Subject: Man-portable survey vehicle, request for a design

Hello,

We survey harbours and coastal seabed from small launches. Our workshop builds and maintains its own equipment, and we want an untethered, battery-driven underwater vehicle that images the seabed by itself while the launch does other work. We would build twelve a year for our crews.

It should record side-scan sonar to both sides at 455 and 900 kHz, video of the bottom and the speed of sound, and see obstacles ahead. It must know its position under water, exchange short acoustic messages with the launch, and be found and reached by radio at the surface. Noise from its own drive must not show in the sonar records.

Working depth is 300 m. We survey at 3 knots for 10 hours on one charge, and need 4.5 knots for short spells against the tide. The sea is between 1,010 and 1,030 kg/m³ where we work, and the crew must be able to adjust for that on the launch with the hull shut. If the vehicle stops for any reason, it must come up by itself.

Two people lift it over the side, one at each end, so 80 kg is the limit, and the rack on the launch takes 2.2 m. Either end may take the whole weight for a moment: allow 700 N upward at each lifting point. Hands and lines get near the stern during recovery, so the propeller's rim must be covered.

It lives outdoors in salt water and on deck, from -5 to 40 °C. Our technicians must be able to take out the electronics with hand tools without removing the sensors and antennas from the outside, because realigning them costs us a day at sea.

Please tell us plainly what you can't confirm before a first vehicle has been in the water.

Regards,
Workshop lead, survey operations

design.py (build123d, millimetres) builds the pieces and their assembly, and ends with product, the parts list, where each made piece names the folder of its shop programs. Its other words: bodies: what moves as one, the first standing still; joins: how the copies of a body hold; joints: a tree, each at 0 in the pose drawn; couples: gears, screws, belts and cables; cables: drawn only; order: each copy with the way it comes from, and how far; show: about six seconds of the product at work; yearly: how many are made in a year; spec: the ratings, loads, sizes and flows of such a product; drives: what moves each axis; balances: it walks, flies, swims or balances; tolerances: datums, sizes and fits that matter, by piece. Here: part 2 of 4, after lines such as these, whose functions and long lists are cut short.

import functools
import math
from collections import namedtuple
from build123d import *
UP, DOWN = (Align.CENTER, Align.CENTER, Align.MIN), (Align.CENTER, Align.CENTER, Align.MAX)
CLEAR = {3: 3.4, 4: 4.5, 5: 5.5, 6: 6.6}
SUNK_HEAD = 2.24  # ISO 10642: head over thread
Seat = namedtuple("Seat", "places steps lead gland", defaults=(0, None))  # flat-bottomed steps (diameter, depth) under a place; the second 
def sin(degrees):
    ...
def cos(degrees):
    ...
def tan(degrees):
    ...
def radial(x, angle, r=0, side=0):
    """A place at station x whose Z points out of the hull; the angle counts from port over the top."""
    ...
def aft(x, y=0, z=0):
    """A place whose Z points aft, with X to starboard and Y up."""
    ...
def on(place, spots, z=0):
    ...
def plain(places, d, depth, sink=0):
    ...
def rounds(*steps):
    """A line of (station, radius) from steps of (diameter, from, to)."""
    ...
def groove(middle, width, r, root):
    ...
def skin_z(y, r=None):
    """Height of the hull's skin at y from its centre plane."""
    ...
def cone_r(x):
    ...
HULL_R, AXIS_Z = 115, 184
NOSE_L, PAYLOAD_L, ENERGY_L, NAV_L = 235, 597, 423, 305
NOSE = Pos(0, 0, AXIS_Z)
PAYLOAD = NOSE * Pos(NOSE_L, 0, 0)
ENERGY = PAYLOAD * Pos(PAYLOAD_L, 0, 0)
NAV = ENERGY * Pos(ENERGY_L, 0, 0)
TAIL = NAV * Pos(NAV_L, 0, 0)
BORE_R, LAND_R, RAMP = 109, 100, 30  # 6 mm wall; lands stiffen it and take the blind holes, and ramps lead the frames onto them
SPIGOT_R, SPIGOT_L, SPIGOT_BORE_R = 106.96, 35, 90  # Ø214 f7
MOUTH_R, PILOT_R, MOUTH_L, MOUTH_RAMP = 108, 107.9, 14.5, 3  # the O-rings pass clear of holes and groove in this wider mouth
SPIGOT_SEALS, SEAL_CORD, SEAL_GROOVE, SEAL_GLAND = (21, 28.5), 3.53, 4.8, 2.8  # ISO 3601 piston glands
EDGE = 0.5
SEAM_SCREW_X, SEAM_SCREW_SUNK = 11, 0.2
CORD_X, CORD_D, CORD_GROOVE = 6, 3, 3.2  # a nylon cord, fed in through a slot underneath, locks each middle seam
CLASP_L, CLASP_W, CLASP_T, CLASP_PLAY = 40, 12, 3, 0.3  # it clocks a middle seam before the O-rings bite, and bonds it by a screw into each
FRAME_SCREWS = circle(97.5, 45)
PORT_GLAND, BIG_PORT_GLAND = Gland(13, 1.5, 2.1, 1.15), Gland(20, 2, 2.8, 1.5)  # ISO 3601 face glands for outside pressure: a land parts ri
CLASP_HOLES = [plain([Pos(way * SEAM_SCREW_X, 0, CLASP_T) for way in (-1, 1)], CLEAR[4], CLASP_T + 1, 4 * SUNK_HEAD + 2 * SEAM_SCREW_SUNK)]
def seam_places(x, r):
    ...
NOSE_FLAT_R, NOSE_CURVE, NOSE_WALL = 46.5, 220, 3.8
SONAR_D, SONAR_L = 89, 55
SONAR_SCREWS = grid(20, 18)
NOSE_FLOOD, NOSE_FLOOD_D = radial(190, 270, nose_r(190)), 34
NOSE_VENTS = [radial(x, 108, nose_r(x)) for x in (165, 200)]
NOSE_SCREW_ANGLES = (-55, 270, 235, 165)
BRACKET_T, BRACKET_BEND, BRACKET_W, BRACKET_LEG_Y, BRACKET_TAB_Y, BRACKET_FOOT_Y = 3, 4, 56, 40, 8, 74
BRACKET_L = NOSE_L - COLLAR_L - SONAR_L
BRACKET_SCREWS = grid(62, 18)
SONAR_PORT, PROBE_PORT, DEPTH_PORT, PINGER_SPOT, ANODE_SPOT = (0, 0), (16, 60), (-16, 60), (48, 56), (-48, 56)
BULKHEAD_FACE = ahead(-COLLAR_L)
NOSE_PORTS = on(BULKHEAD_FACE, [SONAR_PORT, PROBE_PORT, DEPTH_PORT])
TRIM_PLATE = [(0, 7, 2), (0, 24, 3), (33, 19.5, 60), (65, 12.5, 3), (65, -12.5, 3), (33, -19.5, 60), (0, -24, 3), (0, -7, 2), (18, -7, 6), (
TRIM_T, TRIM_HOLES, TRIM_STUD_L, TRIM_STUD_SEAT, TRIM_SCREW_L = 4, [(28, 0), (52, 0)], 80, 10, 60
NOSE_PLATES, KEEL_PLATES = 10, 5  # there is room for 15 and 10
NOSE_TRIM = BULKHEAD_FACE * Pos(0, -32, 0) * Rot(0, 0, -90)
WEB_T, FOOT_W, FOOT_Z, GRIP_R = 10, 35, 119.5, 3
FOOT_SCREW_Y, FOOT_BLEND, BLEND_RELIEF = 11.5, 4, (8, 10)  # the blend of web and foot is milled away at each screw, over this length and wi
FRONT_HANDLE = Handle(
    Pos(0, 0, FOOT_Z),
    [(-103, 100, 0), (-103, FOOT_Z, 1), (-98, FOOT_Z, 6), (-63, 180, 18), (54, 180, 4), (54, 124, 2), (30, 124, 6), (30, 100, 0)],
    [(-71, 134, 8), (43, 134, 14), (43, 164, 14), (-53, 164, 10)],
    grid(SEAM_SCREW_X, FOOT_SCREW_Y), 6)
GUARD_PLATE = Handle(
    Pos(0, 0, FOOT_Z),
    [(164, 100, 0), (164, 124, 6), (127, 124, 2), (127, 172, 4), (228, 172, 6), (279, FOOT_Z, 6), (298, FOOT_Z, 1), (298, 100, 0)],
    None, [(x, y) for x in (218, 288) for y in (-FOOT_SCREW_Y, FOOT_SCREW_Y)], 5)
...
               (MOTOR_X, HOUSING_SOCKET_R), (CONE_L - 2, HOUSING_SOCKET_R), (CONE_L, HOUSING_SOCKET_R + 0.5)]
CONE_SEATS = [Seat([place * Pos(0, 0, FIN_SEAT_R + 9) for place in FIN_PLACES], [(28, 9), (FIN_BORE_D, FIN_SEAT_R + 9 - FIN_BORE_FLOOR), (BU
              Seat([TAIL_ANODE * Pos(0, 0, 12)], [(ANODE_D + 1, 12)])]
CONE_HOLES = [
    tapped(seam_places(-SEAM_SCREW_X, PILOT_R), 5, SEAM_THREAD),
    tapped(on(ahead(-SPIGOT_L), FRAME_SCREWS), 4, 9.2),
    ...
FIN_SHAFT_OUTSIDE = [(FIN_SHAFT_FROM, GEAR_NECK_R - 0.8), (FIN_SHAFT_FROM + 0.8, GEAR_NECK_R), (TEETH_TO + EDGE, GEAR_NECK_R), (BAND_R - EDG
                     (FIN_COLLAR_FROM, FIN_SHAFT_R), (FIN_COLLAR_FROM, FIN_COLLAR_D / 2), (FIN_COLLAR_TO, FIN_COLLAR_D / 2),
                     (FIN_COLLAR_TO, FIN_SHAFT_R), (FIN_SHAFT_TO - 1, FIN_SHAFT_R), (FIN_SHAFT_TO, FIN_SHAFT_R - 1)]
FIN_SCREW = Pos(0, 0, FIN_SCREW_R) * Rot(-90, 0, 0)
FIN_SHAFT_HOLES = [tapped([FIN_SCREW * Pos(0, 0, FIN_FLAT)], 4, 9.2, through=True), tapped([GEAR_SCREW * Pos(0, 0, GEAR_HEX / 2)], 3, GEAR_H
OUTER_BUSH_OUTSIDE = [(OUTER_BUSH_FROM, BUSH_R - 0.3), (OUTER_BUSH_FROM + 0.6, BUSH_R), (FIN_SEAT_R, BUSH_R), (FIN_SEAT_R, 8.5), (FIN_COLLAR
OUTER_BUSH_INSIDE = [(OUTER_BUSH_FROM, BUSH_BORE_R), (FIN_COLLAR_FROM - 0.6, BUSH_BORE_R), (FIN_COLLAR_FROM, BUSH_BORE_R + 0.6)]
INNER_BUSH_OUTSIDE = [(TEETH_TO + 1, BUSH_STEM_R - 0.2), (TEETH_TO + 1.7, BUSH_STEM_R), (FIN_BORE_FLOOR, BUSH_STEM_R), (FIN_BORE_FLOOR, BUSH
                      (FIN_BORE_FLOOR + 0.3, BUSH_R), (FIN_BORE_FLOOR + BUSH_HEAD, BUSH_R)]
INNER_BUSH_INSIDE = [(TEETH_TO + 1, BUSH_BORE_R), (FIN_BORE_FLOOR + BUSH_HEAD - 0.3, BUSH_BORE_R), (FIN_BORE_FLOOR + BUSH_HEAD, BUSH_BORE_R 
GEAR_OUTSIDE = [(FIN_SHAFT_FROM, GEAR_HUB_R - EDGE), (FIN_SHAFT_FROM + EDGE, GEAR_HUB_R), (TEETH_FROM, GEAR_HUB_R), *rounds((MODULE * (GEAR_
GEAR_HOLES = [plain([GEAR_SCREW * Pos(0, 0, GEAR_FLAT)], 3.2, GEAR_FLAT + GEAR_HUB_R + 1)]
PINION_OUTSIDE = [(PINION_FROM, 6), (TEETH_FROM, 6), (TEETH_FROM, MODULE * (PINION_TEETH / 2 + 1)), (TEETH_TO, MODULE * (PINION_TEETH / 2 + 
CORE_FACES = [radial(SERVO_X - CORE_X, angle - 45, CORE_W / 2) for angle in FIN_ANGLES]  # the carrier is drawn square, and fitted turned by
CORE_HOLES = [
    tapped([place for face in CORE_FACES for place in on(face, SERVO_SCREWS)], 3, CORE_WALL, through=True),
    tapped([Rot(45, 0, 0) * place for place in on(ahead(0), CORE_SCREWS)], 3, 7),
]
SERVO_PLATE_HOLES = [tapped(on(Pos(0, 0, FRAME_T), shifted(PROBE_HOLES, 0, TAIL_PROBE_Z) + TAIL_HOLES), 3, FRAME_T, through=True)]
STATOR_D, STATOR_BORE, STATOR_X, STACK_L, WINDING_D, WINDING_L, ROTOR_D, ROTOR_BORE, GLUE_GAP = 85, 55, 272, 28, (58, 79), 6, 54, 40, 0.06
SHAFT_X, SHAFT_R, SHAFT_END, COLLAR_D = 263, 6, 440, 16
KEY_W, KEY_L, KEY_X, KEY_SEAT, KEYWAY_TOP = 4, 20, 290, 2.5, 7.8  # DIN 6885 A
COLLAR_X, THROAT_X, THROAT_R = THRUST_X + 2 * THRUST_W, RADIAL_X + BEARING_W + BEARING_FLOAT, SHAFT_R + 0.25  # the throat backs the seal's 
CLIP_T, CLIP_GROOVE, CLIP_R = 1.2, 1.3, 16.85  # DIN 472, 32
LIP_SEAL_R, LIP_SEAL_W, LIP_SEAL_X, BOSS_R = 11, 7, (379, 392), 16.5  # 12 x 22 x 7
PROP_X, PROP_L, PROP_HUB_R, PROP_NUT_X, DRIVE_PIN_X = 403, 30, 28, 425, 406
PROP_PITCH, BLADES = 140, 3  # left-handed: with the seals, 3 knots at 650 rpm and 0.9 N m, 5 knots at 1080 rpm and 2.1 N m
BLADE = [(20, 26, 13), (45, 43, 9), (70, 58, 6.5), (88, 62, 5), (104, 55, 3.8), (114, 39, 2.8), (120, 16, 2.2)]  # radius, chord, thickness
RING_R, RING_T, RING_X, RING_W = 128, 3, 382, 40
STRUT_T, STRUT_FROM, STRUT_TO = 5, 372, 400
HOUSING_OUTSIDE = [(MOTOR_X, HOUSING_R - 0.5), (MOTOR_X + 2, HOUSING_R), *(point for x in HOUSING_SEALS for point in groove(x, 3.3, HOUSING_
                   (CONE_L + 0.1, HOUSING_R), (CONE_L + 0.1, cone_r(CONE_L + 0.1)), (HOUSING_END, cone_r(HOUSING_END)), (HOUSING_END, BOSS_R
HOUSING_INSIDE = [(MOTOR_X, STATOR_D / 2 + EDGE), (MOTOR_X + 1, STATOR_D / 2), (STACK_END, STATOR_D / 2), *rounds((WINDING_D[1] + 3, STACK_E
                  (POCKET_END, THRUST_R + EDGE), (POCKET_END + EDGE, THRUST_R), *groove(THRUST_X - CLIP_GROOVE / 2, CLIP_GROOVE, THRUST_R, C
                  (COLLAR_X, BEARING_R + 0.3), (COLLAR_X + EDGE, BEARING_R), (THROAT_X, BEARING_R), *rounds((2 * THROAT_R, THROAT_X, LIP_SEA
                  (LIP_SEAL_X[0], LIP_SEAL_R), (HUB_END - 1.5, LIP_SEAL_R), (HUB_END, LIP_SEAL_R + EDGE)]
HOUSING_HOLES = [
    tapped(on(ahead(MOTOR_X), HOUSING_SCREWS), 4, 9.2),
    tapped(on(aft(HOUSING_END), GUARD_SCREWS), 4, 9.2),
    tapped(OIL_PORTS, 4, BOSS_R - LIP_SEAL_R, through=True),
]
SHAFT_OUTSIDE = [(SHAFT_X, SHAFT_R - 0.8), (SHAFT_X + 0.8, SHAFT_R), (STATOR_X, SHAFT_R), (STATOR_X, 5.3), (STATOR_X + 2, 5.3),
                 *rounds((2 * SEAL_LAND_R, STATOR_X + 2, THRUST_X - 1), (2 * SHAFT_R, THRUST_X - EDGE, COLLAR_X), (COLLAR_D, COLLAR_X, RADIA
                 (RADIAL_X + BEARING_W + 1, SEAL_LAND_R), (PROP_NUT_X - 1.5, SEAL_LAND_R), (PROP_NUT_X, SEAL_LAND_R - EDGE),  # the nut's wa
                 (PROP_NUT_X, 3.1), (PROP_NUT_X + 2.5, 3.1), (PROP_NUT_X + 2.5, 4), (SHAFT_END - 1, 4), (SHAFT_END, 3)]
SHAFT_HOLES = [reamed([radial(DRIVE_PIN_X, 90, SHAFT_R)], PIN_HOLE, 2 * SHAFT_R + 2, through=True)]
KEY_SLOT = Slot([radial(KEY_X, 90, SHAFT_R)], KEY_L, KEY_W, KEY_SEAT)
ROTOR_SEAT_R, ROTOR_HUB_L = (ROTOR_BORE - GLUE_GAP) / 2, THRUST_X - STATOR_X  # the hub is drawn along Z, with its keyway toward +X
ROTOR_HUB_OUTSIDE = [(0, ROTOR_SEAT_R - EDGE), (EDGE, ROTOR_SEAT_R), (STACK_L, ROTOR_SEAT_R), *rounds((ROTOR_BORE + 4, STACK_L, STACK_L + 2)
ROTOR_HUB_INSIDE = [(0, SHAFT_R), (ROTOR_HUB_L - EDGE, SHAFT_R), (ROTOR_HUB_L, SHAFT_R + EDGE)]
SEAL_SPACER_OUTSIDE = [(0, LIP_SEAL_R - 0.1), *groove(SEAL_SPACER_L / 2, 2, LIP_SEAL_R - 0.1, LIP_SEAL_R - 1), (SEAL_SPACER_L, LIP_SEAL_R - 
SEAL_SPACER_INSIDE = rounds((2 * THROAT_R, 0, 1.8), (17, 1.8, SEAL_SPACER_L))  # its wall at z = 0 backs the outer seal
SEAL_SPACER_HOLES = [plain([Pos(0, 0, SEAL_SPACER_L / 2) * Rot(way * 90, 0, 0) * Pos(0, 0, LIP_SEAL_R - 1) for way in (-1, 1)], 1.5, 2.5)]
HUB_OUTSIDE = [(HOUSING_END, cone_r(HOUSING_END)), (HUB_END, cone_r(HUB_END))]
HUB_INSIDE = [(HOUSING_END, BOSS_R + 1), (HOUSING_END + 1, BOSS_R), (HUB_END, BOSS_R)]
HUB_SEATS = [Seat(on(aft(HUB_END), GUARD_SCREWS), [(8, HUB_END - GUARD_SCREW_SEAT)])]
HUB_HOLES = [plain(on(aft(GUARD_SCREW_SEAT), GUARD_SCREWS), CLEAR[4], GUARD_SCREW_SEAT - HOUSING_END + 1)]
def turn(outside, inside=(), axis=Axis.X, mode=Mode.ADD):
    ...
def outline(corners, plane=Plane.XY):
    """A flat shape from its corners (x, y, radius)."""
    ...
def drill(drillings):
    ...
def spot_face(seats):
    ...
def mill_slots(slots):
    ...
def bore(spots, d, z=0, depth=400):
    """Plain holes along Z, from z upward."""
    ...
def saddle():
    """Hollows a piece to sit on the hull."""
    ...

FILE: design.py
def hexagon(across, z=0, turned=0):
    with BuildSketch(Plane.XY.offset(z)) as sketch:
        RegularPolygon(across / 2, 6, major_radius=False, rotation=turned)
    return sketch.sketch


def turned_piece(outside, inside=(), seats=(), holes=(), slots=(), axis=Axis.X):
    with BuildPart() as piece:
        turn(outside, inside, axis)
        spot_face(seats)
        mill_slots(slots)
        drill(holes)
    return piece.part


# ---------------------------------------------------------------- pressure hull
def make_bulkhead():
    return turned_piece(BULKHEAD_OUTSIDE, BULKHEAD_INSIDE, BULKHEAD_SEATS, BULKHEAD_HOLES)


def make_payload_tube():
    return turned_piece(PAYLOAD_OUTSIDE, PAYLOAD_INSIDE, PAYLOAD_SEATS, PAYLOAD_HOLES, PAYLOAD_SLOTS)


def make_energy_tube():
    return turned_piece(ENERGY_OUTSIDE, ENERGY_INSIDE, ENERGY_SEATS, ENERGY_HOLES, ENERGY_SLOTS)


def make_navigation_tube():
    return turned_piece(NAV_OUTSIDE, NAV_INSIDE, NAV_SEATS, NAV_HOLES, NAV_SLOTS)


def make_tail_cone():
    return turned_piece(CONE_OUTSIDE, CONE_INSIDE, CONE_SEATS, CONE_HOLES)


def make_clasp():
    with BuildPart() as clasp:
        with BuildSketch():
            SlotOverall(CLASP_L - CLASP_PLAY, CLASP_W - CLASP_PLAY)
        extrude(amount=CLASP_T)
        drill(CLASP_HOLES)
    return clasp.part


def make_port_plug():
    with BuildPart() as plug:
        turn(PLUG_OUTSIDE, [(-12, REED_D / 2), (REED_L - 12, REED_D / 2), (REED_L - 12, 0), (7.5, 0)], Axis.Z)
        bore([(0, 0)], 20, 4)
        extrude(hexagon(PLUG_HEX, 4), 3.5)
    return plug.part


# ---------------------------------------------------------------- nose
def nose_section(wall):
    with BuildSketch() as sketch:
        with Locations((NOSE_CURVE, NOSE_FLAT_R)):
            Ellipse(NOSE_CURVE - wall, HULL_R - NOSE_FLAT_R - wall)
        Polygon((0, NOSE_FLAT_R), (NOSE_CURVE, NOSE_FLAT_R), (NOSE_CURVE, HULL_R), (0, HULL_R), align=None, mode=Mode.INTERSECT)
        Polygon((wall, 0), (NOSE_L, 0), (NOSE_L, HULL_R - wall), (NOSE_CURVE, HULL_R - wall), (NOSE_CURVE, NOSE_FLAT_R), (wall, NOSE_FLAT_R), align=None)
    return sketch.sketch


def make_nose_fairing():
    screws = [radial(NOSE_L - SEAM_SCREW_X, angle, HULL_R) for angle in NOSE_SCREW_ANGLES]
    with BuildPart() as nose:
        revolve(nose_section(0), Axis.X)
        revolve(nose_section(NOSE_WALL), Axis.X, mode=Mode.SUBTRACT)
        turn(rounds((SONAR_D + 1, 0, NOSE_WALL)), mode=Mode.SUBTRACT)
        drill([plain(screws, CLEAR[4], 5, 4 * SUNK_HEAD + 2 * SEAM_SCREW_SUNK), plain(NOSE_VENTS, 10, 7), plain([NOSE_FLOOD], NOSE_FLOOD_D, 8)])
        bore(shifted(FRONT_HANDLE.screws[:2], NOSE_L), CLEAR[6])
    return nose.part


def make_sonar_bracket():
    """A Z of sheet; its foot lies on z = 0."""
    inner, outer = BRACKET_BEND, BRACKET_BEND + BRACKET_T
    leg, top = BRACKET_LEG_Y, BRACKET_L
    side = [(BRACKET_FOOT_Y, 0, 0), (BRACKET_FOOT_Y, BRACKET_T, 0), (leg + BRACKET_T, BRACKET_T, inner), (leg + BRACKET_T, top, outer),
            (BRACKET_TAB_Y, top, 0), (BRACKET_TAB_Y, top - BRACKET_T, 0), (leg, top - BRACKET_T, inner), (leg, 0, outer)]
    with BuildPart() as bracket:
        extrude(outline(side, Plane.XZ), BRACKET_W / 2, both=True)
        bore(BRACKET_SCREWS[2:] + SONAR_SCREWS[2:], CLEAR[5])
    return bracket.part


def make_trim_plate():
    with BuildPart() as plate:
        extrude(outline(TRIM_PLATE), TRIM_T, dir=(0, 0, 1))
        bore(TRIM_HOLES, CLEAR[6])
    return plate.part


# ---------------------------------------------------------------- handles, drawn with the top of their foot at z = 0
def make_handle(handle, hull):
    side = Plane(handle.place.inverse() * Plane.XZ.location)
    with BuildPart() as piece:
        extrude(outline(handle.outline, side), FOOT_W / 2, both=True)
        with BuildSketch(Plane.YZ):
            with Locations(*[(way * (WEB_T + FOOT_W) / 2, 0) for way in (-1, 1)]):
                RectangleRounded(FOOT_W, 100, FOOT_BLEND, align=(Align.CENTER, Align.MIN))
        extrude(amount=400, both=True, mode=Mode.SUBTRACT)
        length, cutter = BLEND_RELIEF
        for x, y in handle.screws:
            with BuildSketch(Plane((x, math.copysign(WEB_T / 2, y), cutter / 2), x_dir=(1, 0, 0), z_dir=(0, y, 0))):
                SlotCenterToCenter(length, cutter)
            extrude(amount=FOOT_BLEND + 1, mode=Mode.SUBTRACT)
        if handle.window:
            extrude(outline(handle.window, side), FOOT_W / 2, both=True, mode=Mode.SUBTRACT)
            fillet([edge for face in piece.faces().filter_by(Plane.XZ) for wire in face.inner_wires() for edge in wire.edges()], GRIP_R)
        add(handle.place.inverse() * hull, mode=Mode.SUBTRACT)
        bore(handle.screws, CLEAR[handle.size], -20, 20)
    return piece.part


def fore_body():
    with BuildPart() as body:
        revolve(nose_section(0), Axis.X)
        turn(rounds((2 * HULL_R, NOSE_L, NOSE_L + PAYLOAD_L)))
    return Pos(-NOSE_L, 0, 0) * body.part


def make_front_handle():
    return make_handle(FRONT_HANDLE, fore_body())


def make_guard_plate():
    return make_handle(GUARD_PLATE, fore_body())


def make_rear_handle():
    return make_handle(REAR_HANDLE, turned_piece(CONE_OUTSIDE[-3:]))


# ---------------------------------------------------------------- what sits on the payload tube, drawn about the hull's axis
def make_modem_collar():
    with BuildPart() as collar:
        turn([(92, MODEM_COLLAR_D / 2), (HEAD_BACK_R, MODEM_FLANGE_D / 2 - 1)], rounds((HEAD_SHOULDER_D + 1, 92, HEAD_BACK_R)), Axis.Z)
        saddle()
        bore(HEAD_SCREWS, CLEAR[5])
    return collar.part


def make_doppler_housing():
    rim = DOPPLER_D / 2 + 4
    with BuildPart() as housing:
        turn([(90, DOPPLER_HOUSING_D / 2), (DOPPLER_FACE - 2, rim), (DOPPLER_FACE, rim - 2)],
             rounds((HEAD_SHOULDER_D + 1, 90, HEAD_BACK_R), (DOPPLER_D + 0.8, HEAD_BACK_R, DOPPLER_FACE)), Axis.Z)
        saddle()
        bore(HEAD_SCREWS, CLEAR[5])
    return housing.part


def carrier_plan(z):
    """Outline of an array carrier at the height z on its flank."""
    inset = max(z - CARRIER_KNEE, 0) * tan(CARRIER_FLANK)
    with BuildSketch(Plane.XY.offset(z)) as sketch:
        with Locations(((CARRIER_FROM + CARRIER_TO) / 2, 0)):
            RectangleRounded(CARRIER_TO - CARRIER_FROM - 2 * inset, CARRIER_W - 2 * inset, CARRIER_CORNER - inset)
    return sketch.sketch


def make_array_carrier():
    ramp = CARRIER_TOP - ARRAY_BACK
    with BuildPart() as carrier:
        extrude(carrier_plan(CARRIER_KNEE), -10)
        extrude(carrier_plan(CARRIER_KNEE), CARRIER_TOP - CARRIER_KNEE, taper=CARRIER_FLANK)
        with Locations((0, 0, ARRAY_BACK)):
            Box(2 * PAYLOAD_L, ARRAY_W + 0.6, ramp, align=UP, mode=Mode.SUBTRACT)
        nose = [(0, ARRAY_BACK, 0), (CARRIER_RAMP_X, ARRAY_BACK, 0), (CARRIER_RAMP_X + ramp, CARRIER_TOP, 0), (0, CARRIER_TOP, 0)]
        extrude(outline(nose, Plane.XZ), CARRIER_W, both=True, mode=Mode.SUBTRACT)
        saddle()
        bore(ARRAY_SCREWS[2:4], CLEAR[5])  # the fixed point
        bore(ARRAY_SCREWS[:2] + ARRAY_SCREWS[4:], ARRAY_PLAY_D)  # room for the acetal to grow
        bore([(ARRAY_PORT_X, 0)], ARRAY_PORT_D)
    return carrier.part


# ---------------------------------------------------------------- sail and keel pod
def drop(shape, wall=0):
    r, tail = shape.r - wall, max(shape.end_r - wall, 1)
    tail_x = shape.end - wall - tail
    lean = 2 * math.degrees(math.atan2(r - tail, tail_x - shape.centre))
    corner = (tail_x + tail * sin(lean), tail * cos(lean))
    with BuildSketch(Plane.XY.offset(shape.z)) as sketch:
        with BuildLine():
            ThreePointArc((shape.centre, -r), (shape.centre - r, 0), (shape.centre, r))
            TangentArc((shape.centre, r), corner, tangent=(1, 0))
            ThreePointArc(corner, (tail_x + tail, 0), (corner[0], -corner[1]))
            TangentArc((shape.centre, -r), (corner[0], -corner[1]), tangent=(1, 0))
        make_face()
    return sketch.sketch


def drop_body(root, top, wall=0, floor=0):
    with BuildPart() as body:
        loft([drop(root, wall), drop(top, wall)], ruled=True)
        if floor:
            split(bisect_by=Plane.XY.offset(top.z - floor), keep=Keep.BOTTOM)
    return body.part


def screw_wells(spots, top):
    """Tubes from the outer face down to the hull, in which the screws sit."""
    with Locations(*[(x, y, SAIL_FOOT.z) for x, y in spots]):
        Cylinder(7.5, top - SAIL_FOOT.z - 1, align=UP)
    bore(spots, 10, SHELL_SCREW_SEAT)
    bore(spots, CLEAR[5])


@functools.cache
def sail_shell():
    (x0, z0), (x1, z1) = SAIL_SLOPE
    slope = [(x0, z0, 0), (2 * x1 - x0, 2 * z1 - z0, 0), (2 * x1 - x0, z0, 0)]
    with BuildPart() as room:
        add(drop_body(SAIL_FOOT, SAIL_DECK, SHELL_WALL, DECK_T))
        split(bisect_by=Plane.YZ.offset(x0 + 10), keep=Keep.BOTTOM)
        with Locations(*[flank * Pos(0, 0, STRAP_Y) for flank in FLANKS]):  # flat pads for the straps
            Box(STRAP[0] + 2, 2 * STRAP[1], SAIL_FOOT.r, align=UP, mode=Mode.SUBTRACT)
    with BuildPart() as sail:
        add(drop_body(SAIL_FOOT, SAIL_DECK))
        extrude(outline(slope, Plane.XZ), SAIL_FOOT.r, both=True, mode=Mode.SUBTRACT)
        add(room.part, mode=Mode.SUBTRACT)
        screw_wells(SAIL_SCREWS, SAIL_DECK.z)
        saddle()
        with Locations((250, 0, HULL_R)):  # it floods and drains through a notch to starboard
            Cylinder(5, SAIL_FOOT.r, rotation=(-90, 0, 0), align=UP, mode=Mode.SUBTRACT)
        bore(MAST_SPOTS, MAST_HOLE, SAIL_DECK.z - DECK_T)
        bore(SAIL_VENTS, 5, SAIL_DECK.z - DECK_T)
        seats = [place for flank in FLANKS for place in on(flank, STRAP_SCREWS, STRAP_SEAT)]
        spot_face([Seat([place * Pos(0, 0, 6) for place in seats], [(4 * SUNK_HEAD, 6)])])
        drill([plain(seats, CLEAR[4], STRAP_SEAT - STRAP_Y + 1, 4 * SUNK_HEAD)])
        with Locations(FLANK_HOLE):
            Cylinder(3, 2 * SAIL_FOOT.r, rotation=(90, 0, 0), mode=Mode.SUBTRACT)
    return sail.part


def sail_part(way):
    with BuildPart() as part:
        add(sail_shell())
        split(bisect_by=Plane.YZ.offset(SAIL_SEAM + way * SAIL_GAP / 2), keep=Keep.TOP if way > 0 else Keep.BOTTOM)
    return part.part


def make_sail():
    return sail_part(1)


def make_sail_nose():
    return sail_part(-1)


def make_sail_strap():
    with BuildPart() as strap:
        with BuildSketch():
            RectangleRounded(*STRAP[:2], 4)
            RectangleRounded(STRAP[0] - 12, STRAP[1] - 28, 4, mode=Mode.SUBTRACT)
        extrude(amount=STRAP[2])
        drill(STRAP_HOLES)
    return strap.part


def make_keel_pod():
    with BuildPart() as pod:
        add(drop_body(POD_ROOT, POD_SOLE))
        fillet(pod.faces().sort_by(Axis.Z)[-1].edges(), 4)
        add(drop_body(POD_ROOT, POD_SOLE, SHELL_WALL, POD_FLOOR), mode=Mode.SUBTRACT)
        screw_wells(POD_SCREWS, POD_SOLE.z)
        saddle()
        bore([(CAMERA_X, 0)], CAMERA_D + 0.8, HULL_R)
        bore([(KEEL_TRIM_X + 7, 0)], 10, HULL_R)  # flood hole
        drill([plain(KEEL_TRIM_SCREWS, CLEAR[6], POD_FLOOR, 6 * SUNK_HEAD)])
        with Locations((POD_ROOT.centre + 25, 0, skin_z(POD_ROOT.r))):  # its air leaves by a notch to starboard
            Cylinder(4, 2 * POD_ROOT.r, rotation=(90, 0, 0), align=UP, mode=Mode.SUBTRACT)
        bore(shifted(CAMERA_EARS, CAMERA_X), 2.3, HULL_R, POD_SOLE.z - HULL_R - 2)
    return pod.part


# ---------------------------------------------------------------- frames, rails and trays
def frame_sketch(r):
    """A ring with cheeks for the rails, lugs for a connector, and a pad at the bottom for a leak probe."""
    with BuildSketch() as sketch:
        Circle(r)
        with BuildSketch(mode=Mode.SUBTRACT) as opening:
            Circle(r - 13)
            with Locations((0, RAIL_Z - RAIL)):
                Rectangle(2 * r, r, align=(Align.CENTER, Align.MAX), mode=Mode.SUBTRACT)
            with Locations(*[(way * r, 0) for way in (-1, 1)]):
                Rectangle(2 * (r - RAIL_Y + 10), 2 * r, mode=Mode.SUBTRACT)
            with Locations(*[(way * r, MATE_Z - 12) for way in (-1, 1)]):
                Rectangle(2 * r - MATE_BODY[0] - 6, r, align=(Align.CENTER, Align.MIN), mode=Mode.SUBTRACT)
            fillet(opening.vertices(), 8)
        with Locations(*RODS):
            Circle(CLEAR[6] / 2, mode=Mode.SUBTRACT)
    return sketch.sketch


def make_flange_frame():
    with BuildPart() as frame:
        extrude(frame_sketch(FLANGE_R), FRAME_T)
        bore(RAILS, CLEAR[6])
        bore(FRAME_SCREWS, CLEAR[4])
        drill(FLANGE_HOLES)
    return frame.part


def make_end_frame():
    """A plate on four skids, with the fan's opening, a window for the returning air, and room for two connectors."""
    with BuildPart() as frame:
        with BuildSketch() as sketch:
            add(outline(END_FRAME_HALF + [(-x, y, r) for x, y, r in END_FRAME_HALF[::-1]]))
            with Locations(*[Rot(0, 0, angle) * Pos(SKID_R + 1, 0) for angle in SKID_ANGLES]):
                Rectangle(SKID_L, SKID_W, align=(Align.MAX, Align.CENTER))
            Circle(SKID_R, mode=Mode.INTERSECT)
            fillet([corner for corner in sketch.vertices() if math.hypot(corner.X, corner.Y) > SKID_R - 0.1], 3)
            with Locations((0, FAN_Z)):
                Circle(FAN_BORE / 2, mode=Mode.SUBTRACT)
            with Locations((AIR_WINDOW_X, LOOM_SPOT[1])):
                RectangleRounded(*AIR_WINDOW, 8, mode=Mode.SUBTRACT)
            with Locations(LOOM_SPOT):
                RectangleRounded(LOOM_BODY[0] + 1, LOOM_BODY[1] + 1, 3, mode=Mode.SUBTRACT)
        extrude(amount=FRAME_T)
        bore(RAILS, CLEAR[6])
        drill(END_FRAME_HOLES)
    return frame.part


def make_battery_frame():
    with BuildPart() as frame:
        extrude(frame_sketch(FRAME_R), FRAME_T)
        drill(MATE_HOLES)
    return frame.part


def make_middle_frame():
    with BuildPart() as frame:
        Cylinder(FRAME_R, MIDDLE_T, align=UP)
        with BuildSketch() as openings:
            Circle(FRAME_R - MIDDLE_RIM)
            with Locations((0, MIDDLE_SILL)):
                Rectangle(2 * FRAME_R, FRAME_R, align=(Align.CENTER, Align.MIN), mode=Mode.INTERSECT)
            fillet(openings.vertices(), 6)
            with Locations((0, -FRAME_R)):
                RectangleRounded(*MIDDLE_NOTCH, 3)
        extrude(amount=MIDDLE_T, mode=Mode.SUBTRACT)
        bore(RODS, BAR_HOLE)
    return frame.part


def make_rail(length, screws):
    with BuildPart() as rail:
        Box(length, RAIL, RAIL, align=(Align.MIN, Align.CENTER, Align.CENTER))
        drill(rail_holes(length, screws))
    return rail.part


def make_payload_rail():
    return make_rail(PAYLOAD_RAIL_L, PAYLOAD_RAIL_SCREWS)


def make_navigation_rail():
    return make_rail(NAV_RAIL_L, NAV_RAIL_SCREWS)


def tray_sketch(length, screws, openings=(), slots=()):
    with BuildSketch() as sketch:
        with Locations((length / 2, 0)):
            RectangleRounded(length - 10, TRAY_W, 4)
        with Locations(*[(x, y) for x in screws for y, _ in RAILS]):
            Circle(CLEAR[4] / 2, mode=Mode.SUBTRACT)
        for x, y, *size in openings:
            with Locations((x, y)):
                RectangleRounded(*size, 5, mode=Mode.SUBTRACT)
        for spot in slots:
            with Locations(spot):
                SlotCenterToCenter(math.dist(*WEIGHT_SCREWS) + WEIGHT_TRAVEL, CLEAR[5], mode=Mode.SUBTRACT)
    return sketch.sketch


WEIGHT_BOLTS = [spot for x, y in WEIGHT_SPOTS for spot in shifted(WEIGHT_SCREWS, x, y)]
PAYLOAD_TRAY = tray_sketch(PAYLOAD_RAIL_L, PAYLOAD_RAIL_SCREWS, [(INERTIAL.x, 0, 110, 70), (290, 0, 16, 100), (SONAR_CARD_X, 0, 70, 70)], WEIGHT_SPOTS)
NAV_TRAY = tray_sketch(NAV_RAIL_L, NAV_RAIL_SCREWS, [(62, y, 88, 11) for y in (-54.5, 54.5)])

def make_payload_tray():
    with BuildPart() as tray:
        extrude(PAYLOAD_TRAY, TRAY_T)
        drill(PAYLOAD_TRAY_HOLES)
    return tray.part


def make_navigation_tray():
    with BuildPart() as tray:
        extrude(NAV_TRAY, TRAY_T)
        drill(NAV_TRAY_HOLES)
    return tray.part


def make_trim_weight():
    with BuildPart() as weight:
        Box(*WEIGHT, align=DOWN)
        spot_face([WEIGHT_SEAT])
        drill(WEIGHT_HOLES)
    return weight.part


def make_nut_bar():
    with BuildPart() as bar:
        Box(*NUT_BAR, align=UP)
        drill(NUT_BAR_HOLES)
    return bar.part


def make_board(size, holes):
    with BuildPart() as board:
        with BuildSketch():
            RectangleRounded(*size, 2)
        extrude(amount=BOARD_T)
        bore(holes, 3.2)
    return board.part


def make_power_board():
    return make_board(POWER_BOARD, POWER_HOLES)


def make_tail_board():
    return make_board(TAIL_BOARD, TAIL_HOLES)


def make_leak_probe():
    return make_board(PROBE_BOARD, PROBE_HOLES)


# ---------------------------------------------------------------- battery
def holder_sketch():
    with BuildSketch() as sketch:
        Circle(HOLDER_R)
        with Locations((0, HOLDER_TOP)):
            Rectangle(HOLDER_W, HOLDER_TOP - HOLDER_FLAT, align=(Align.CENTER, Align.MAX), mode=Mode.INTERSECT)
        fillet(sketch.vertices(), 6)
    return sketch.sketch


def make_cell_holder():
    """Half of a module's cage; the strips lie in its outer face, and its posts meet those of the other half."""
    with BuildPart() as holder:
        extrude(holder_sketch(), HOLDER_T)
        with Locations(*RODS):
            Cylinder(BAR_POST_D / 2, MODULE_L / 2, align=UP)
        bore(RODS, BAR_HOLE)
        bore([cell[:2] for cell in CELLS], CELL_D + 0.3)
        for y, corners in zip(STRIP_Y, [LINK_STRIP] * 3 + [END_STRIP]):
            extrude(Pos(y, 0) * offset(outline(corners), 0.2, mode=Mode.PRIVATE), STRIP_SEAT, mode=Mode.SUBTRACT)
        bore([(y, TAP_Z) for y in STRIP_Y[:3]], TAP_HOLE)
        with Locations(*[(way * HOLDER_PILOT_Y, HOLDER_TOP, HOLDER_T / 2) for way in (-1, 1)]):
            Cylinder(1.15, 8, rotation=(90, 0, 0), align=UP, mode=Mode.SUBTRACT)
    return holder.part


def make_strip(corners, columns, slit_angle):
    with BuildPart() as strip:
        with BuildSketch():
            add(outline(corners))
            with Locations(*[(y - STRIP_Y[0], z) for y, z, _ in CELLS[:4 * columns]]):
                SlotOverall(*WELD_SLIT, rotation=slit_angle, mode=Mode.SUBTRACT)
        extrude(amount=STRIP_T)
    return strip.part


def make_link_strip():
    return make_strip(LINK_STRIP, 2, 0)


def make_end_strip():
    return make_strip(END_STRIP, 1, 90)


def make_insulator():
    """Its ears keep the terminal tabs off the frames."""
    with BuildPart() as sheet:
        with BuildSketch():
            add(holder_sketch())
            with Locations(*[(way * STRIP_Y[3], TAB_TOP) for way in (-1, 1)]):
                RectangleRounded(20, 20, 2, align=(Align.CENTER, Align.MAX))
            with Locations(*RODS):
                Circle(DISC_D / 2)
        extrude(amount=INSULATOR_T)
        bore(RODS, BAR_HOLE)
    return sheet.part


def make_ring(outer, inner, height):
    return turned_piece(rounds((outer, 0, height)), rounds((inner, 0, height)), axis=Axis.Z)


def make_tie_bar():
    return turned_piece(rounds((BAR_D, 0, BAR_L)), holes=BAR_HOLES, axis=Axis.Z)


def make_spacer_tube():
    return make_ring(SPACER_D, SPACER_D - 2 * SPACER_WALL, SPACER_L)


# ---------------------------------------------------------------- fins and their drives, drawn about the hull's axis with the shaft along Z
def foil(chord, thickness):
    """A symmetric NACA section with its leading edge at the origin and a blunt trailing edge."""
    stations = [(1 - cos(9 * k)) for k in range(1, 11)]
    side = [(chord * t, 5 * thickness * (0.2969 * t**0.5 - 0.126 * t - 0.3516 * t**2 + 0.2843 * t**3 - 0.0955 * t**4)) for t in stations]
    with BuildSketch() as sketch:
        with BuildLine():
            Spline(*side[::-1], (0, 0), *[(x, -y) for x, y in side])
            Line(side[-1], (side[-1][0], -side[-1][1]))
        make_face()
    return sketch.sketch


def make_fin():
    low = FIN_ROOT[-1][1] - 5
    with BuildPart() as fin:
        loft([Pos(-FIN_LEAD, 0, low) * foil(FIN_CHORD, FIN_T + 1), Pos(FIN_SWEEP - FIN_LEAD, 0, FIN_TIP_R) * foil(FIN_CHORD, FIN_T - 2)], ruled=True)
        root = [(*point, 0) for point in FIN_ROOT] + [(FIN_ROOT[-1][0], 0, 0), (FIN_ROOT[0][0], 0, 0)]
        extrude(outline(root, Plane.XZ), FIN_T, both=True, mode=Mode.SUBTRACT)
        with BuildSketch():
            Circle(FIN_SHAFT_D / 2 + 0.1)
        extrude(amount=FIN_FLAT_FROM + 0.5, mode=Mode.SUBTRACT)
        with BuildSketch():
            Circle(FIN_SHAFT_D / 2 + 0.1)
            split(bisect_by=Plane.XZ.offset(-FIN_FLAT), keep=Keep.TOP)
        extrude(amount=FIN_SHAFT_TO + 1, mode=Mode.SUBTRACT)
        drill([plain([FIN_SCREW * Pos(0, 0, FIN_T / 2)], CLEAR[4], 4, 4 * SUNK_HEAD + 0.4)])
    return fin.part


def gear_hexagon(play=0):
    """It carries the torque from gear to shaft; the cross screw goes through its flats along X."""
    return hexagon(GEAR_HEX - play, turned=30)


def stop_notch():
    with BuildSketch() as sketch:
        SlotArc(CenterArc((0, 0), STOP_PIN_X, -STOP_SWEEP, 2 * STOP_SWEEP, mode=Mode.PRIVATE), STOP_NOTCH_W)
    return sketch.sketch


def make_fin_shaft():
    with BuildPart() as shaft:
        turn(FIN_SHAFT_OUTSIDE, axis=Axis.Z)
        with Locations((0, FIN_FLAT, FIN_FLAT_FROM)):
            Box(FIN_SHAFT_D, 2, FIN_SHAFT_TO, align=(Align.CENTER, Align.MIN, Align.MIN), mode=Mode.SUBTRACT)
        with BuildSketch():
            Circle(FIN_SHAFT_D)
            add(gear_hexagon(FIN_SHAFT_PLAY), mode=Mode.SUBTRACT)
        extrude(amount=TEETH_TO + EDGE, mode=Mode.SUBTRACT)
        extrude(stop_notch(), FIN_COLLAR_TO, dir=(0, 0, 1), mode=Mode.SUBTRACT)
        drill(FIN_SHAFT_HOLES)
    return shaft.part


def make_outer_bush():
    return turned_piece(OUTER_BUSH_OUTSIDE, OUTER_BUSH_INSIDE, axis=Axis.Z)


def make_inner_bush():
    return turned_piece(INNER_BUSH_OUTSIDE, INNER_BUSH_INSIDE, axis=Axis.Z)


def make_thrust_saddle():
    with BuildPart() as washer:
        turn(rounds((SADDLE_D, TEETH_TO + END_FLOAT, BAND_R)), rounds((BUSH_STEM_D + 0.5, TEETH_TO + END_FLOAT, BAND_R)), Axis.Z)
        Cylinder(BAND_R, 2 * SADDLE_D, rotation=(0, 90, 0), mode=Mode.INTERSECT)
    return washer.part


def tooth_gaps(teeth):
    """The gaps of a 20 degree involute wheel with a tooth on +X."""
    pitch, root, tip = MODULE * teeth / 2, MODULE * (teeth / 2 - 1.25), MODULE * (teeth / 2 + 1.2)
    base = pitch * cos(20)

    def involute(r):
        angle = math.acos(min(base / r, 1))
        return math.tan(angle) - angle

    def flank(r, way):
        half = (math.pi * MODULE / 2 + BACKLASH) / 2 / pitch - involute(pitch) + involute(r)
        return r * math.cos(half), way * r * math.sin(half)

    radii = [max(base, root) + (tip - max(base, root)) * (k / 5) ** 1.5 for k in range(6)]
    with BuildSketch() as gap:
        with BuildLine():
            for way in (-1, 1):
                Spline(*[flank(r, way) for r in radii])
            Polyline(flank(radii[0], -1), flank(root, -1), flank(root, 1), flank(radii[0], 1))
            Line(flank(tip, -1), flank(tip, 1))
        make_face()
    with BuildSketch(Plane.XY.offset(TEETH_FROM)) as gaps:
        with PolarLocations(0, teeth, 180 / teeth):
            add(gap.sketch)
    return gaps.sketch


def make_fin_gear():
    with BuildPart() as gear:
        turn(GEAR_OUTSIDE, axis=Axis.Z)
        extrude(gear_hexagon(), TEETH_TO, mode=Mode.SUBTRACT)
        extrude(tooth_gaps(GEAR_TEETH), TEETH_TO - TEETH_FROM, dir=(0, 0, 1), mode=Mode.SUBTRACT)
        with Locations((-GEAR_FLAT, 0, TEETH_FROM)):
            Box(GEAR_HUB_R, 2 * GEAR_HUB_R, TEETH_FROM, align=(Align.MAX, Align.CENTER, Align.MAX), mode=Mode.SUBTRACT)
        drill(GEAR_HOLES)
    return gear.part


def make_pinion():
    with BuildPart() as pinion:
        turn(PINION_OUTSIDE, axis=Axis.Z)
        extrude(tooth_gaps(PINION_TEETH), TEETH_TO - TEETH_FROM, dir=(0, 0, 1), mode=Mode.SUBTRACT)
        extrude(hexagon(SERVO_HEX), TEETH_TO, mode=Mode.SUBTRACT)
    return pinion.part


def servo_window():
    with BuildSketch() as sketch:
        with Locations((SERVO_OFFSET, 0)):
            RectangleRounded(*SERVO_WINDOW, 3.2)
    return sketch.sketch


def make_servo_carrier():
    with BuildPart() as carrier:
        with BuildSketch(Plane.YZ):
            RectangleRounded(CORE_W, CORE_W, CORE_CORNER)
            RectangleRounded(CORE_W - 2 * CORE_WALL, CORE_W - 2 * CORE_WALL, CORE_CORNER - CORE_WALL, mode=Mode.SUBTRACT)
        extrude(amount=CORE_L)
        for face in CORE_FACES:
            extrude(face * servo_window(), -CORE_WALL, mode=Mode.SUBTRACT)
        drill(CORE_HOLES)
    return carrier.part


def servo_plate_sketch():
    with BuildSketch() as sketch:
        Circle(SPIGOT_BORE_R - 0.3)
        Circle(24, mode=Mode.SUBTRACT)
        with Locations((0, DRAIN_TOP)):
            RectangleRounded(DRAIN_W, DRAIN_W, 4, align=(Align.CENTER, Align.MAX), mode=Mode.SUBTRACT)
        with Locations(*CABLE_HOLES):
            Circle(CABLE_HOLE_D / 2, mode=Mode.SUBTRACT)
        for spots, size in ((SERVO_PLATE_SCREWS, 4), (CORE_SCREWS, 3)):
            with Locations(*spots):
                Circle(CLEAR[size] / 2, mode=Mode.SUBTRACT)
    return sketch.sketch


def make_servo_plate():
    with BuildPart() as plate:
        extrude(servo_plate_sketch(), FRAME_T)
        drill(SERVO_PLATE_HOLES)
    return plate.part


# ---------------------------------------------------------------- propeller, its shaft line and its guard
def make_shaft_housing():
    return turned_piece(HOUSING_OUTSIDE, HOUSING_INSIDE, holes=HOUSING_HOLES)


def make_propeller_shaft():
    return turned_piece(SHAFT_OUTSIDE, holes=SHAFT_HOLES, slots=[KEY_SLOT])


def make_rotor_hub():
    with BuildPart() as hub:
        turn(ROTOR_HUB_OUTSIDE, ROTOR_HUB_INSIDE, Axis.Z)
        Box(KEYWAY_TOP, KEY_W, ROTOR_HUB_L, align=(Align.MIN, Align.CENTER, Align.MIN), mode=Mode.SUBTRACT)
    return hub.part


def make_seal_spacer():
    return turned_piece(SEAL_SPACER_OUTSIDE, SEAL_SPACER_INSIDE, holes=SEAL_SPACER_HOLES, axis=Axis.Z)


def make_propeller():
    sections = []
    for r, chord, thickness in BLADE:
        pitch_angle = math.degrees(math.atan2(PROP_PITCH, 2 * math.pi * r))
        sections.append(Pos(PROP_L / 2, 0, r) * Rot(0, 0, 90 - pitch_angle) * Pos(-chord / 2, 0) * foil(chord, thickness))
    with BuildPart() as blade:
        loft(sections)
    with BuildPart() as propeller:
        turn([(0, PROP_HUB_R), (PROP_L - 2, PROP_HUB_R - 5), (PROP_L, PROP_HUB_R - 8)])
        with Locations(*[Rot(90 + 360 / BLADES * k, 0, 0) for k in range(BLADES)]):
            add(blade.part)
        seat = PROP_NUT_X - PROP_X
        turn(rounds((2 * SHAFT_R + 0.2, 0, seat), (22, seat, PROP_L)), mode=Mode.SUBTRACT)
        Box(2 * (DRIVE_PIN_X - PROP_X + 1.8), 3.2, 25, mode=Mode.SUBTRACT)
    return propeller.part


def make_guard_hub():
    return turned_piece(HUB_OUTSIDE, HUB_INSIDE, HUB_SEATS, HUB_HOLES)


def make_guard_strut():
    tip = skin_z(STRUT_T / 2, RING_R - RING_T)
    with BuildPart() as strut:
        extrude(outline([(STRUT_FROM, cone_r(STRUT_FROM), 0), (STRUT_TO, cone_r(STRUT_TO), 0), (STRUT_TO, tip, 0), (STRUT_FROM, tip, 8)]), STRUT_T)
    return strut.part


def make_guard_ring():
    return make_ring(2 * RING_R, 2 * (RING_R - RING_T), RING_W)


# ---------------------------------------------------------------- standard parts
def make_screw(head, size, length):
    """head: "cap" ISO 4762, "button" ISO 7380, "sunk" ISO 10642, "set" ISO 4026, "pan" for plastics."""
    r = size / 2
    crown = {"cap": [(0, r), (0, 0.75 * size + 0.5), (0.9 * size, 0.75 * size + 0.5), (size, 0.65 * size + 0.5)],
             "button": [(0, r), (0, {3: 2.85, 4: 3.8, 5: 4.75, 6: 5.25}.get(size)), (0.22 * size, 0.82 * size), (0.55 * size, 0.4 * size)],
             "sunk": [(r - SUNK_HEAD * r, r), (0, SUNK_HEAD * r)], "set": [(0, r)], "pan": [(0, r), (0, 2.8), (1.4, 2.8), (2.2, 1.6)]}[head]
    key = {"cap": 0.8, "set": 0.5}.get(head, 0.6) * size
    with BuildPart() as screw:
        turn([(-length, 0.8 * r), (0.1 * size - length, r), *crown], axis=Axis.Z)
        extrude(hexagon(key, crown[-1][0]), -0.4 * size, mode=Mode.SUBTRACT)
    return screw.part


def make_nut(size, across, height, collar=0):
    with BuildPart() as nut:
        extrude(hexagon(across), height)
        if collar:
            turn(rounds((0.9 * across, height, height + collar)), axis=Axis.Z)
        bore([(0, 0)], size)
    return nut.part


def make_pin(d, length):
    return turned_piece([(0, 0.4 * d), (0.1 * d, d / 2), (length - 0.1 * d, d / 2), (length, 0.4 * d)], axis=Axis.Z)


def make_key():
    with BuildPart() as key:
        with BuildSketch():
            SlotOverall(KEY_L, KEY_W)
        extrude(amount=KEY_W)
    return key.part


def make_locking_cord():
    """Its ends lie in the slot at -Y."""
    with BuildPart() as cord:
        with BuildSketch(Plane.XZ.rotated((0, 0, -88))):
            with Locations((MOUTH_R, 0)):
                Circle(CORD_D / 2)
        revolve(axis=Axis.Z, revolution_arc=356)
    return cord.part


def make_o_ring(inside, cord):
    with BuildPart() as ring:
        Torus((inside + cord) / 2, cord / 2)
    return ring.part


def make_standoff(height):
    with BuildPart() as post:
        extrude(hexagon(5.5), height)
        Cylinder(1.5, 5, align=DOWN)
        bore([(0, 0)], 3, max(height - 6, 1))
    return post.part


def make_cell():
    return turned_piece([(0, 8.8), (0.5, CELL_D / 2), (63.3, CELL_D / 2), (63.8, 8.8), (63.8, 3.3), (CELL_L, 3.3)], axis=Axis.Z)


def make_grommet():
    return turned_piece(rounds((CABLE_HOLE_D + 0.3, 0, FRAME_T), (CABLE_HOLE_D + 4, FRAME_T, FRAME_T + 1.5)), rounds((CABLE_HOLE_D - 4, 0, FRAME_T + 1.5)), axis=Axis.Z)


def make_circlip():
    with BuildPart() as clip:
        turn(rounds((2 * CLIP_R, 0, CLIP_T)), rounds((2 * CLIP_R - 6.4, 0, CLIP_T)), Axis.Z)
        Box(6, CLIP_R, CLIP_T, align=(Align.CENTER, Align.MIN, Align.MIN), mode=Mode.SUBTRACT)
    return clip.part


def make_disc_spring():
    """As fitted; its outer rim stands on z = 0."""
    rim, eye = DISC_D / 2, DISC_BORE / 2
    return turned_piece([(0, rim - 0.3), (0, rim), (DISC_T, rim), (DISC_H, eye + 0.3)], [(DISC_H - DISC_T, eye), (DISC_H, eye)], axis=Axis.Z)


def make_lip_seal():
    lip = [(0, THROAT_R), (4, SHAFT_R - 0.2), (5.5, SHAFT_R - 0.2), (5.5, 7), (2, 8.5), (2, 9), (LIP_SEAL_W, 9)]
    with BuildPart() as seal:
        turn(rounds((2 * LIP_SEAL_R + 0.2, 0, LIP_SEAL_W)), lip, Axis.Z)
    return seal.part


# ---------------------------------------------------------------- bought units
def make_stator():
    inner, outer = WINDING_D
    ends = (-WINDING_L, 0), (0, STACK_L), (STACK_L, STACK_L + WINDING_L)
    return turned_piece(rounds(*[(d, *end) for d, end in zip((outer, STATOR_D - GLUE_GAP, outer), ends)]), rounds(*[(d, *end) for d, end in zip((inner, STATOR_BORE, inner), ends)]), axis=Axis.Z)


def make_fan():
    with BuildPart() as fan:
        with BuildSketch():
            RectangleRounded(FAN_W, FAN_W, 4)
            Circle(FAN_BORE / 2 - 0.5, mode=Mode.SUBTRACT)
            Circle(13)
        extrude(amount=FAN_T)
        with PolarLocations(0, 4, 45):
            Box(FAN_BORE / 2, 3, 1.5, align=(Align.MIN, Align.CENTER, Align.MIN))
        with Locations(*[Rot(0, 0, 360 / 7 * k) * Pos(19, 0, FAN_T / 2 + 1) * Rot(40, 0, 0) for k in range(7)]):
            Box(16, 14, 1)
        bore(FAN_HOLES, CLEAR[3])
    return fan.part


def make_valve(outside, port_d):
    """A relief valve with a port in the middle of its head."""
    with BuildPart() as valve:
        add(outside)
        extrude(hexagon(port_d, outside.bounding_box().max.Z), -2.5, mode=Mode.SUBTRACT)
    return valve.part


def make_servo():
    length, width, height = SERVO_CASE
    with BuildPart() as servo:
        with BuildSketch(Plane.XY.offset(SERVO_TOP)):
            with Locations((SERVO_OFFSET, 0)):
                RectangleRounded(length, width, 3)
        extrude(amount=-height)
        with Locations((SERVO_OFFSET, 0, CORE_W / 2)):
            Box(length + 14, width - 2, SERVO_TAB, align=UP)
        bore(SERVO_SCREWS, CLEAR[3])
        bore([(0, 0)], 10.06, SERVO_TOP - 8)
    return servo.part


def make_servo_output():
    with BuildPart() as output:
        turn(rounds((10, SERVO_TOP - 8, PINION_FROM)), axis=Axis.Z)
        extrude(hexagon(SERVO_HEX - 0.07, PINION_FROM), TEETH_TO - PINION_FROM - EDGE)
        bore([(0, 0)], 3, TEETH_TO - 10)
    return output.part


def stem(d, top):
    """It passes through a bore of the hull with an O-ring, and has the unit's socket in its end."""
    return [(STEM_END_R, d / 2 - 1), (STEM_END_R + 1, d / 2 - 0.03), *groove(STEM_SEAL_R, 2.7, d / 2 - 0.03, d / 2 - 1.6), (top, d / 2 - 0.03)]


def make_head(crown, counterbore):
    with BuildPart() as head:
        turn(stem(STEM_D, HEAD_SEAT_R) + rounds((HEAD_SHOULDER_D, HEAD_SEAT_R, HEAD_BACK_R)) + crown, axis=Axis.Z)
        drill([plain(on(Pos(), HEAD_SCREWS, MODEM_FLANGE_TOP), CLEAR[5], 7, 0 if counterbore else 5 * SUNK_HEAD)])
        if counterbore:
            bore(HEAD_SCREWS, 9.5, MODEM_FLANGE_TOP)
            with Locations(*[Rot(0, 0, 90 * k) * Pos(33, 0, DOPPLER_FACE - 6.5) * Rot(0, 18, 0) for k in range(4)]):  # four beams
                Cylinder(18, 20, align=UP, mode=Mode.SUBTRACT)
    return head.part


def make_modem_transducer():
    flange = [(HEAD_BACK_R, MODEM_FLANGE_D / 2), (MODEM_FLANGE_TOP - 1, MODEM_FLANGE_D / 2), (MODEM_FLANGE_TOP, MODEM_FLANGE_D / 2 - 1)]
    return make_head(flange + [(MODEM_FLANGE_TOP, MODEM_D / 2), (MODEM_TOP - 4, MODEM_D / 2), (MODEM_TOP, MODEM_D / 2 - 4, 4)], False)


def make_doppler_head():
    return make_head(rounds((DOPPLER_D, HEAD_BACK_R, DOPPLER_FACE)), True)


def make_array():
    with BuildPart() as array:
        with BuildSketch(Plane.XY.offset(ARRAY_BACK)):
            with Locations(((ARRAY_FROM + ARRAY_TO) / 2, 0)):
                RectangleRounded(ARRAY_TO - ARRAY_FROM, ARRAY_W, 12)
        extrude(amount=ARRAY_FACE - ARRAY_BACK)
        fillet(array.faces().sort_by(Axis.Z)[-1].edges(), 1.5)
        with Locations(*[((ARRAY_FROM + ARRAY_TO) / 2, y, ARRAY_FACE) for y in (-7, 7)]):  # the joints between its strips of ceramic
            Box(ARRAY_TO - ARRAY_FROM - 16, 1.5, 1.6, mode=Mode.SUBTRACT)
        bore(ARRAY_SCREWS, CLEAR[5])
        bore(ARRAY_SCREWS, 9, ARRAY_SCREW_SEAT)
        with Locations((ARRAY_PORT_X, 0)):
            add(turned_piece(stem(ARRAY_STEM_D, ARRAY_BACK), axis=Axis.Z))
    return array.part


def make_stud_unit(thread, *crown, stud=0, edge=0):
    """A round unit that screws in by its stud; crown: its steps of (diameter, from, to) above the seat."""
    with BuildPart() as unit:
        turn(rounds((thread, -(stud or (12 if thread > 5 else 7)), 0), *crown), axis=Axis.Z)
        fillet(unit.faces().sort_by(Axis.Z)[-1].edges(), edge or min(crown[-1][0] / 8, 2.5))
    return unit.part


def make_obstacle_sonar():
    with BuildPart() as sonar:
        Cylinder(SONAR_D / 2, SONAR_L, align=UP)
        fillet(sonar.faces().sort_by(Axis.Z)[-1].edges(), 1)
        bore(SONAR_SCREWS, 5, 0, 10)
    return sonar.part


def make_camera():
    floor = POD_SOLE.z - POD_FLOOR
    with BuildPart() as camera:
        turn(rounds((CAMERA_D, POD_SOLE.z - CAMERA_L, POD_SOLE.z - 1)), axis=Axis.Z)
        with BuildSketch(Plane.XY.offset(floor)):
            SlotCenterToCenter(math.dist(*CAMERA_EARS), 7)
        extrude(amount=-3)
        bore(CAMERA_EARS, 3.2)
        bore([(0, 0)], 24, POD_SOLE.z - 3)
    return camera.part


def make_unit(unit, dowels=()):
    """A cased unit on a foot plate, with a socket on top."""
    with BuildPart() as case:
        with BuildSketch():
            RectangleRounded(unit.length, unit.width + 18, 3)
        extrude(amount=UNIT_FOOT)
        with BuildSketch():
            RectangleRounded(unit.length, unit.width, 4)
        extrude(amount=unit.height)
        chamfer(case.faces().sort_by(Axis.Z)[-1].edges(), 1.5)
        with Locations((0, 0, unit.height)):
            Box(12, 30, 6, align=UP)
        bore(shifted(feet(unit), -unit.x), CLEAR[3])
        if dowels:
            hole, slot = shifted(dowels, -unit.x)
            bore([hole], 3.05)
            with BuildSketch():
                with Locations(slot):
                    SlotOverall(5, 3.05)
            extrude(amount=UNIT_FOOT, mode=Mode.SUBTRACT)
    return case.part


def make_battery_unit(span, width, height, rows=(-HOLDER_PILOT_Y, HOLDER_PILOT_Y)):
    """A unit that bridges cell holders; in each row its screws stand span apart."""
    with BuildPart() as case:
        Box(span + HOLDER_T, max(rows[-1] - rows[0] + 8, width), UNIT_FOOT, align=UP)
        Box(span - 8, width, height, align=UP)
        chamfer(case.faces().sort_by(Axis.Z)[-1].edges(), 1.5)
        bore([(way * span / 2, y) for way in (-1, 1) for y in rows], 3.2)
    return case.part

def make_section_connector(socket):
    """Its flange lies on a frame at z = 0; two square corners key it."""
    width, height = MATE_BODY
    play = 0 if socket else 0.6
    with BuildSketch(Plane.XY.offset(MATE_FLANGE + 2 * socket)) as contacts:
        RectangleRounded(width - 4 - play, height - 4 - play, 4)
        Rectangle(width - 4 - play, (height - 4 - play) / 2, align=(Align.CENTER, Align.MIN))
    with BuildPart() as connector:
        with BuildSketch():
            RectangleRounded(math.dist(*MATE_EARS) + 10, height + 2, 3)
        extrude(amount=MATE_FLANGE)
        with BuildSketch():
            RectangleRounded(width, height, 4)
        extrude(amount=-MATE_BACK)
        if socket:
            with BuildSketch():
                RectangleRounded(width, height, 2)
            extrude(amount=MATE_DEPTH)
        extrude(contacts.sketch, MATE_DEPTH - MATE_FLANGE - 1, mode=Mode.SUBTRACT if socket else Mode.ADD)
        bore(MATE_EARS, CLEAR[3])
    return connector.part


def loom_shell(play):
    """The D of the shell, which keys the plug."""
    width, length = (size / 2 - play for size in LOOM_SHELL)
    return outline([(-width, -length, 2), (width, 2 - length, 2), (width, length - 2, 2), (-width, length, 2)], Plane.XY.offset(LOOM_FLANGE[2]))


def make_loom_socket():
    """Its flange lies on the frame at z = 0."""
    with BuildPart() as socket:
        Box(*LOOM_FLANGE, align=UP)
        with BuildSketch():
            RectangleRounded(*LOOM_BODY, 3)
        extrude(amount=-LOOM_BACK)
        extrude(loom_shell(0.6), LOOM_POST - 0.2, dir=(0, 0, 1))
        bore(LOOM_EARS, 3.2)
    return socket.part


def make_loom_plug():
    """Drawn as it sits on the socket; its ears lie on the jack posts, and the leads enter its low hood from the sides."""
    seat = LOOM_FLANGE[2] + LOOM_POST
    with BuildPart() as plug:
        extrude(loom_shell(0), LOOM_POST, dir=(0, 0, 1))
        extrude(loom_shell(0.5), LOOM_POST, dir=(0, 0, 1), mode=Mode.SUBTRACT)
        with Locations((0, 0, seat)):
            Box(*LOOM_FLANGE, align=UP)
            Box(*HOOD, HOOD_TOP - seat, align=UP)
        chamfer(plug.faces().sort_by(Axis.Z)[-1].edges(), 1)
        bore(LOOM_EARS, 3.2)
    return plug.part


def make_cable_clip():
    """Drawn about the hull's axis; its tape sticks to a land."""
    width, height = CLIP_GAP
    with BuildPart() as clip:
        with BuildSketch(Plane.YZ):
            with Locations((0, LAND_R)):
                Rectangle(CLIP_W, 2 * (LAND_R - LANE_R) - height + 1.6)
            with Locations((0, LANE_R)):
                RectangleRounded(width + 2.4, height + 2.4, 3)
                RectangleRounded(width, height, 2, mode=Mode.SUBTRACT)
            Circle(LAND_R, mode=Mode.INTERSECT)
        extrude(amount=CLIP_W / 2, both=True)
    return clip.part


def make_card(*chips):
    """A bought card of the stack, with its stacking header, its socket and its chips (x, y, length, width, height); those of 12 high carry finned sinks."""
    with BuildPart() as card:
        add(make_board(CARD, CARD_HOLES))
        for x, y, *size in ((0, -42, 64, 8, 11), (0, 42, 30, 8, 9), *chips):
            with Locations((x, y, BOARD_T)):
                Box(*size, align=UP)
            if size[2] == 12:
                with Locations((x, y, BOARD_T + 4)):
                    with GridLocations(0, 4, 1, size[1] // 4 - 1):
                        Box(size[0], 2.5, 8, align=UP, mode=Mode.SUBTRACT)
    return card.part


# ---------------------------------------------------------------- where the copies stand
def under(frame, places):
    return [frame * place for place in places]


def raised(places, z):
    return [place * Pos(0, 0, z) for place in places]


SEAMS = [(PAYLOAD, 1), (ENERGY, -1), (NAV, 1), (TAIL, -1)]  # each seam, and the way its spigot points
SEAM_SEALS = [seam * aft(way * x) for seam, way in SEAMS for x in SPIGOT_SEALS]
SEAM_SCREWS = [seam * place for seam, way in SEAMS[::3] for place in seam_places(way * SEAM_SCREW_X, HULL_R - SEAM_SCREW_SUNK)]
CORDS = [seam * aft(way * CORD_X) for seam, way in SEAMS[1:3]]
CLASPS = [seam * radial(0, 90, HULL_R - CLASP_T) for seam, _ in SEAMS[1:3]]
CLASP_SCREWS, LOCK_SCREWS = ([seam * radial(side * way * SEAM_SCREW_X, 90, HULL_R - SEAM_SCREW_SUNK) for seam, way in SEAMS[1:3]] for side in (-1, 1))

BRACKETS = [PAYLOAD * BULKHEAD_FACE * Rot(0, 0, turned) for turned in (0, 180)]
BRACKET_BOLTS = on(PAYLOAD * BULKHEAD_FACE, BRACKET_SCREWS, BRACKET_T) + on(NOSE * aft(SONAR_L), SONAR_SCREWS, BRACKET_T)
NOSE_SCREWS = [PAYLOAD * radial(-SEAM_SCREW_X, angle, HULL_R - SEAM_SCREW_SUNK) for angle in NOSE_SCREW_ANGLES]
SONAR_SOCKET, SOUND_PROBE, DEPTH_SENSOR = under(PAYLOAD, NOSE_PORTS)
PINGER, ANODE = on(PAYLOAD * BULKHEAD_FACE, [PINGER_SPOT, ANODE_SPOT])
GPS_SOCKET, STROBE_SOCKET, WLAN_SOCKET, UHF_SOCKET, CAMERA_SOCKET = under(NAV, NAV_PORTS)
HULL_SOCKETS, COAX_SOCKETS = [SONAR_SOCKET, STROBE_SOCKET, CAMERA_SOCKET], [GPS_SOCKET, WLAN_SOCKET, UHF_SOCKET]
PORT_SEALS = raised(under(PAYLOAD, NOSE_PORTS) + under(NAV, NAV_PORTS) + [ENERGY * BATTERY_VENT], -PORT_GLAND.depth / 2)
TRIM_STACKS = [(PAYLOAD * NOSE_TRIM, NOSE_PLATES), (NAV * POD * KEEL_TRIM, KEEL_PLATES)]
TRIM_PLATES = [base * Pos(0, 0, k * TRIM_T) for base, count in TRIM_STACKS for k in range(count)]
TRIM_NUTS = [nut for base, count in TRIM_STACKS for nut in on(base, TRIM_HOLES, count * TRIM_T)]
TRIM_STUDS, TRIM_SCREWS = on(PAYLOAD * NOSE_TRIM, TRIM_HOLES, TRIM_STUD_L - TRIM_STUD_SEAT), under(NAV * POD, KEEL_TRIM_SCREWS)
PORT_PLUGS = under(NAV, [SWITCH_PORT, TEST_PORT])
PLUG_SEALS = raised([PAYLOAD * VENT, *PORT_PLUGS, NAV * CHARGE_PORT], -BIG_PORT_GLAND.depth / 2)
HEADS = under(PAYLOAD, [MODEM, DOPPLER])
MODEM_SCREWS, DOPPLER_SCREWS = (on(head, HEAD_SCREWS, MODEM_FLANGE_TOP) for head in HEADS)
ARRAY_PLACES, ARRAY_STEMS = under(PAYLOAD, ARRAYS), under(PAYLOAD, ARRAY_PORTS)
ARRAY_BOLTS = [bolt for place in ARRAY_PLACES for bolt in on(place, ARRAY_SCREWS, ARRAY_SCREW_SEAT)]
FRONT_HANDLE_SCREWS, GUARD_PLATE_SCREWS = (on(PAYLOAD * handle.place, handle.screws) for handle in (FRONT_HANDLE, GUARD_PLATE))
REAR_HANDLE_SCREWS = on(TAIL * REAR_HANDLE.place, REAR_HANDLE.screws)
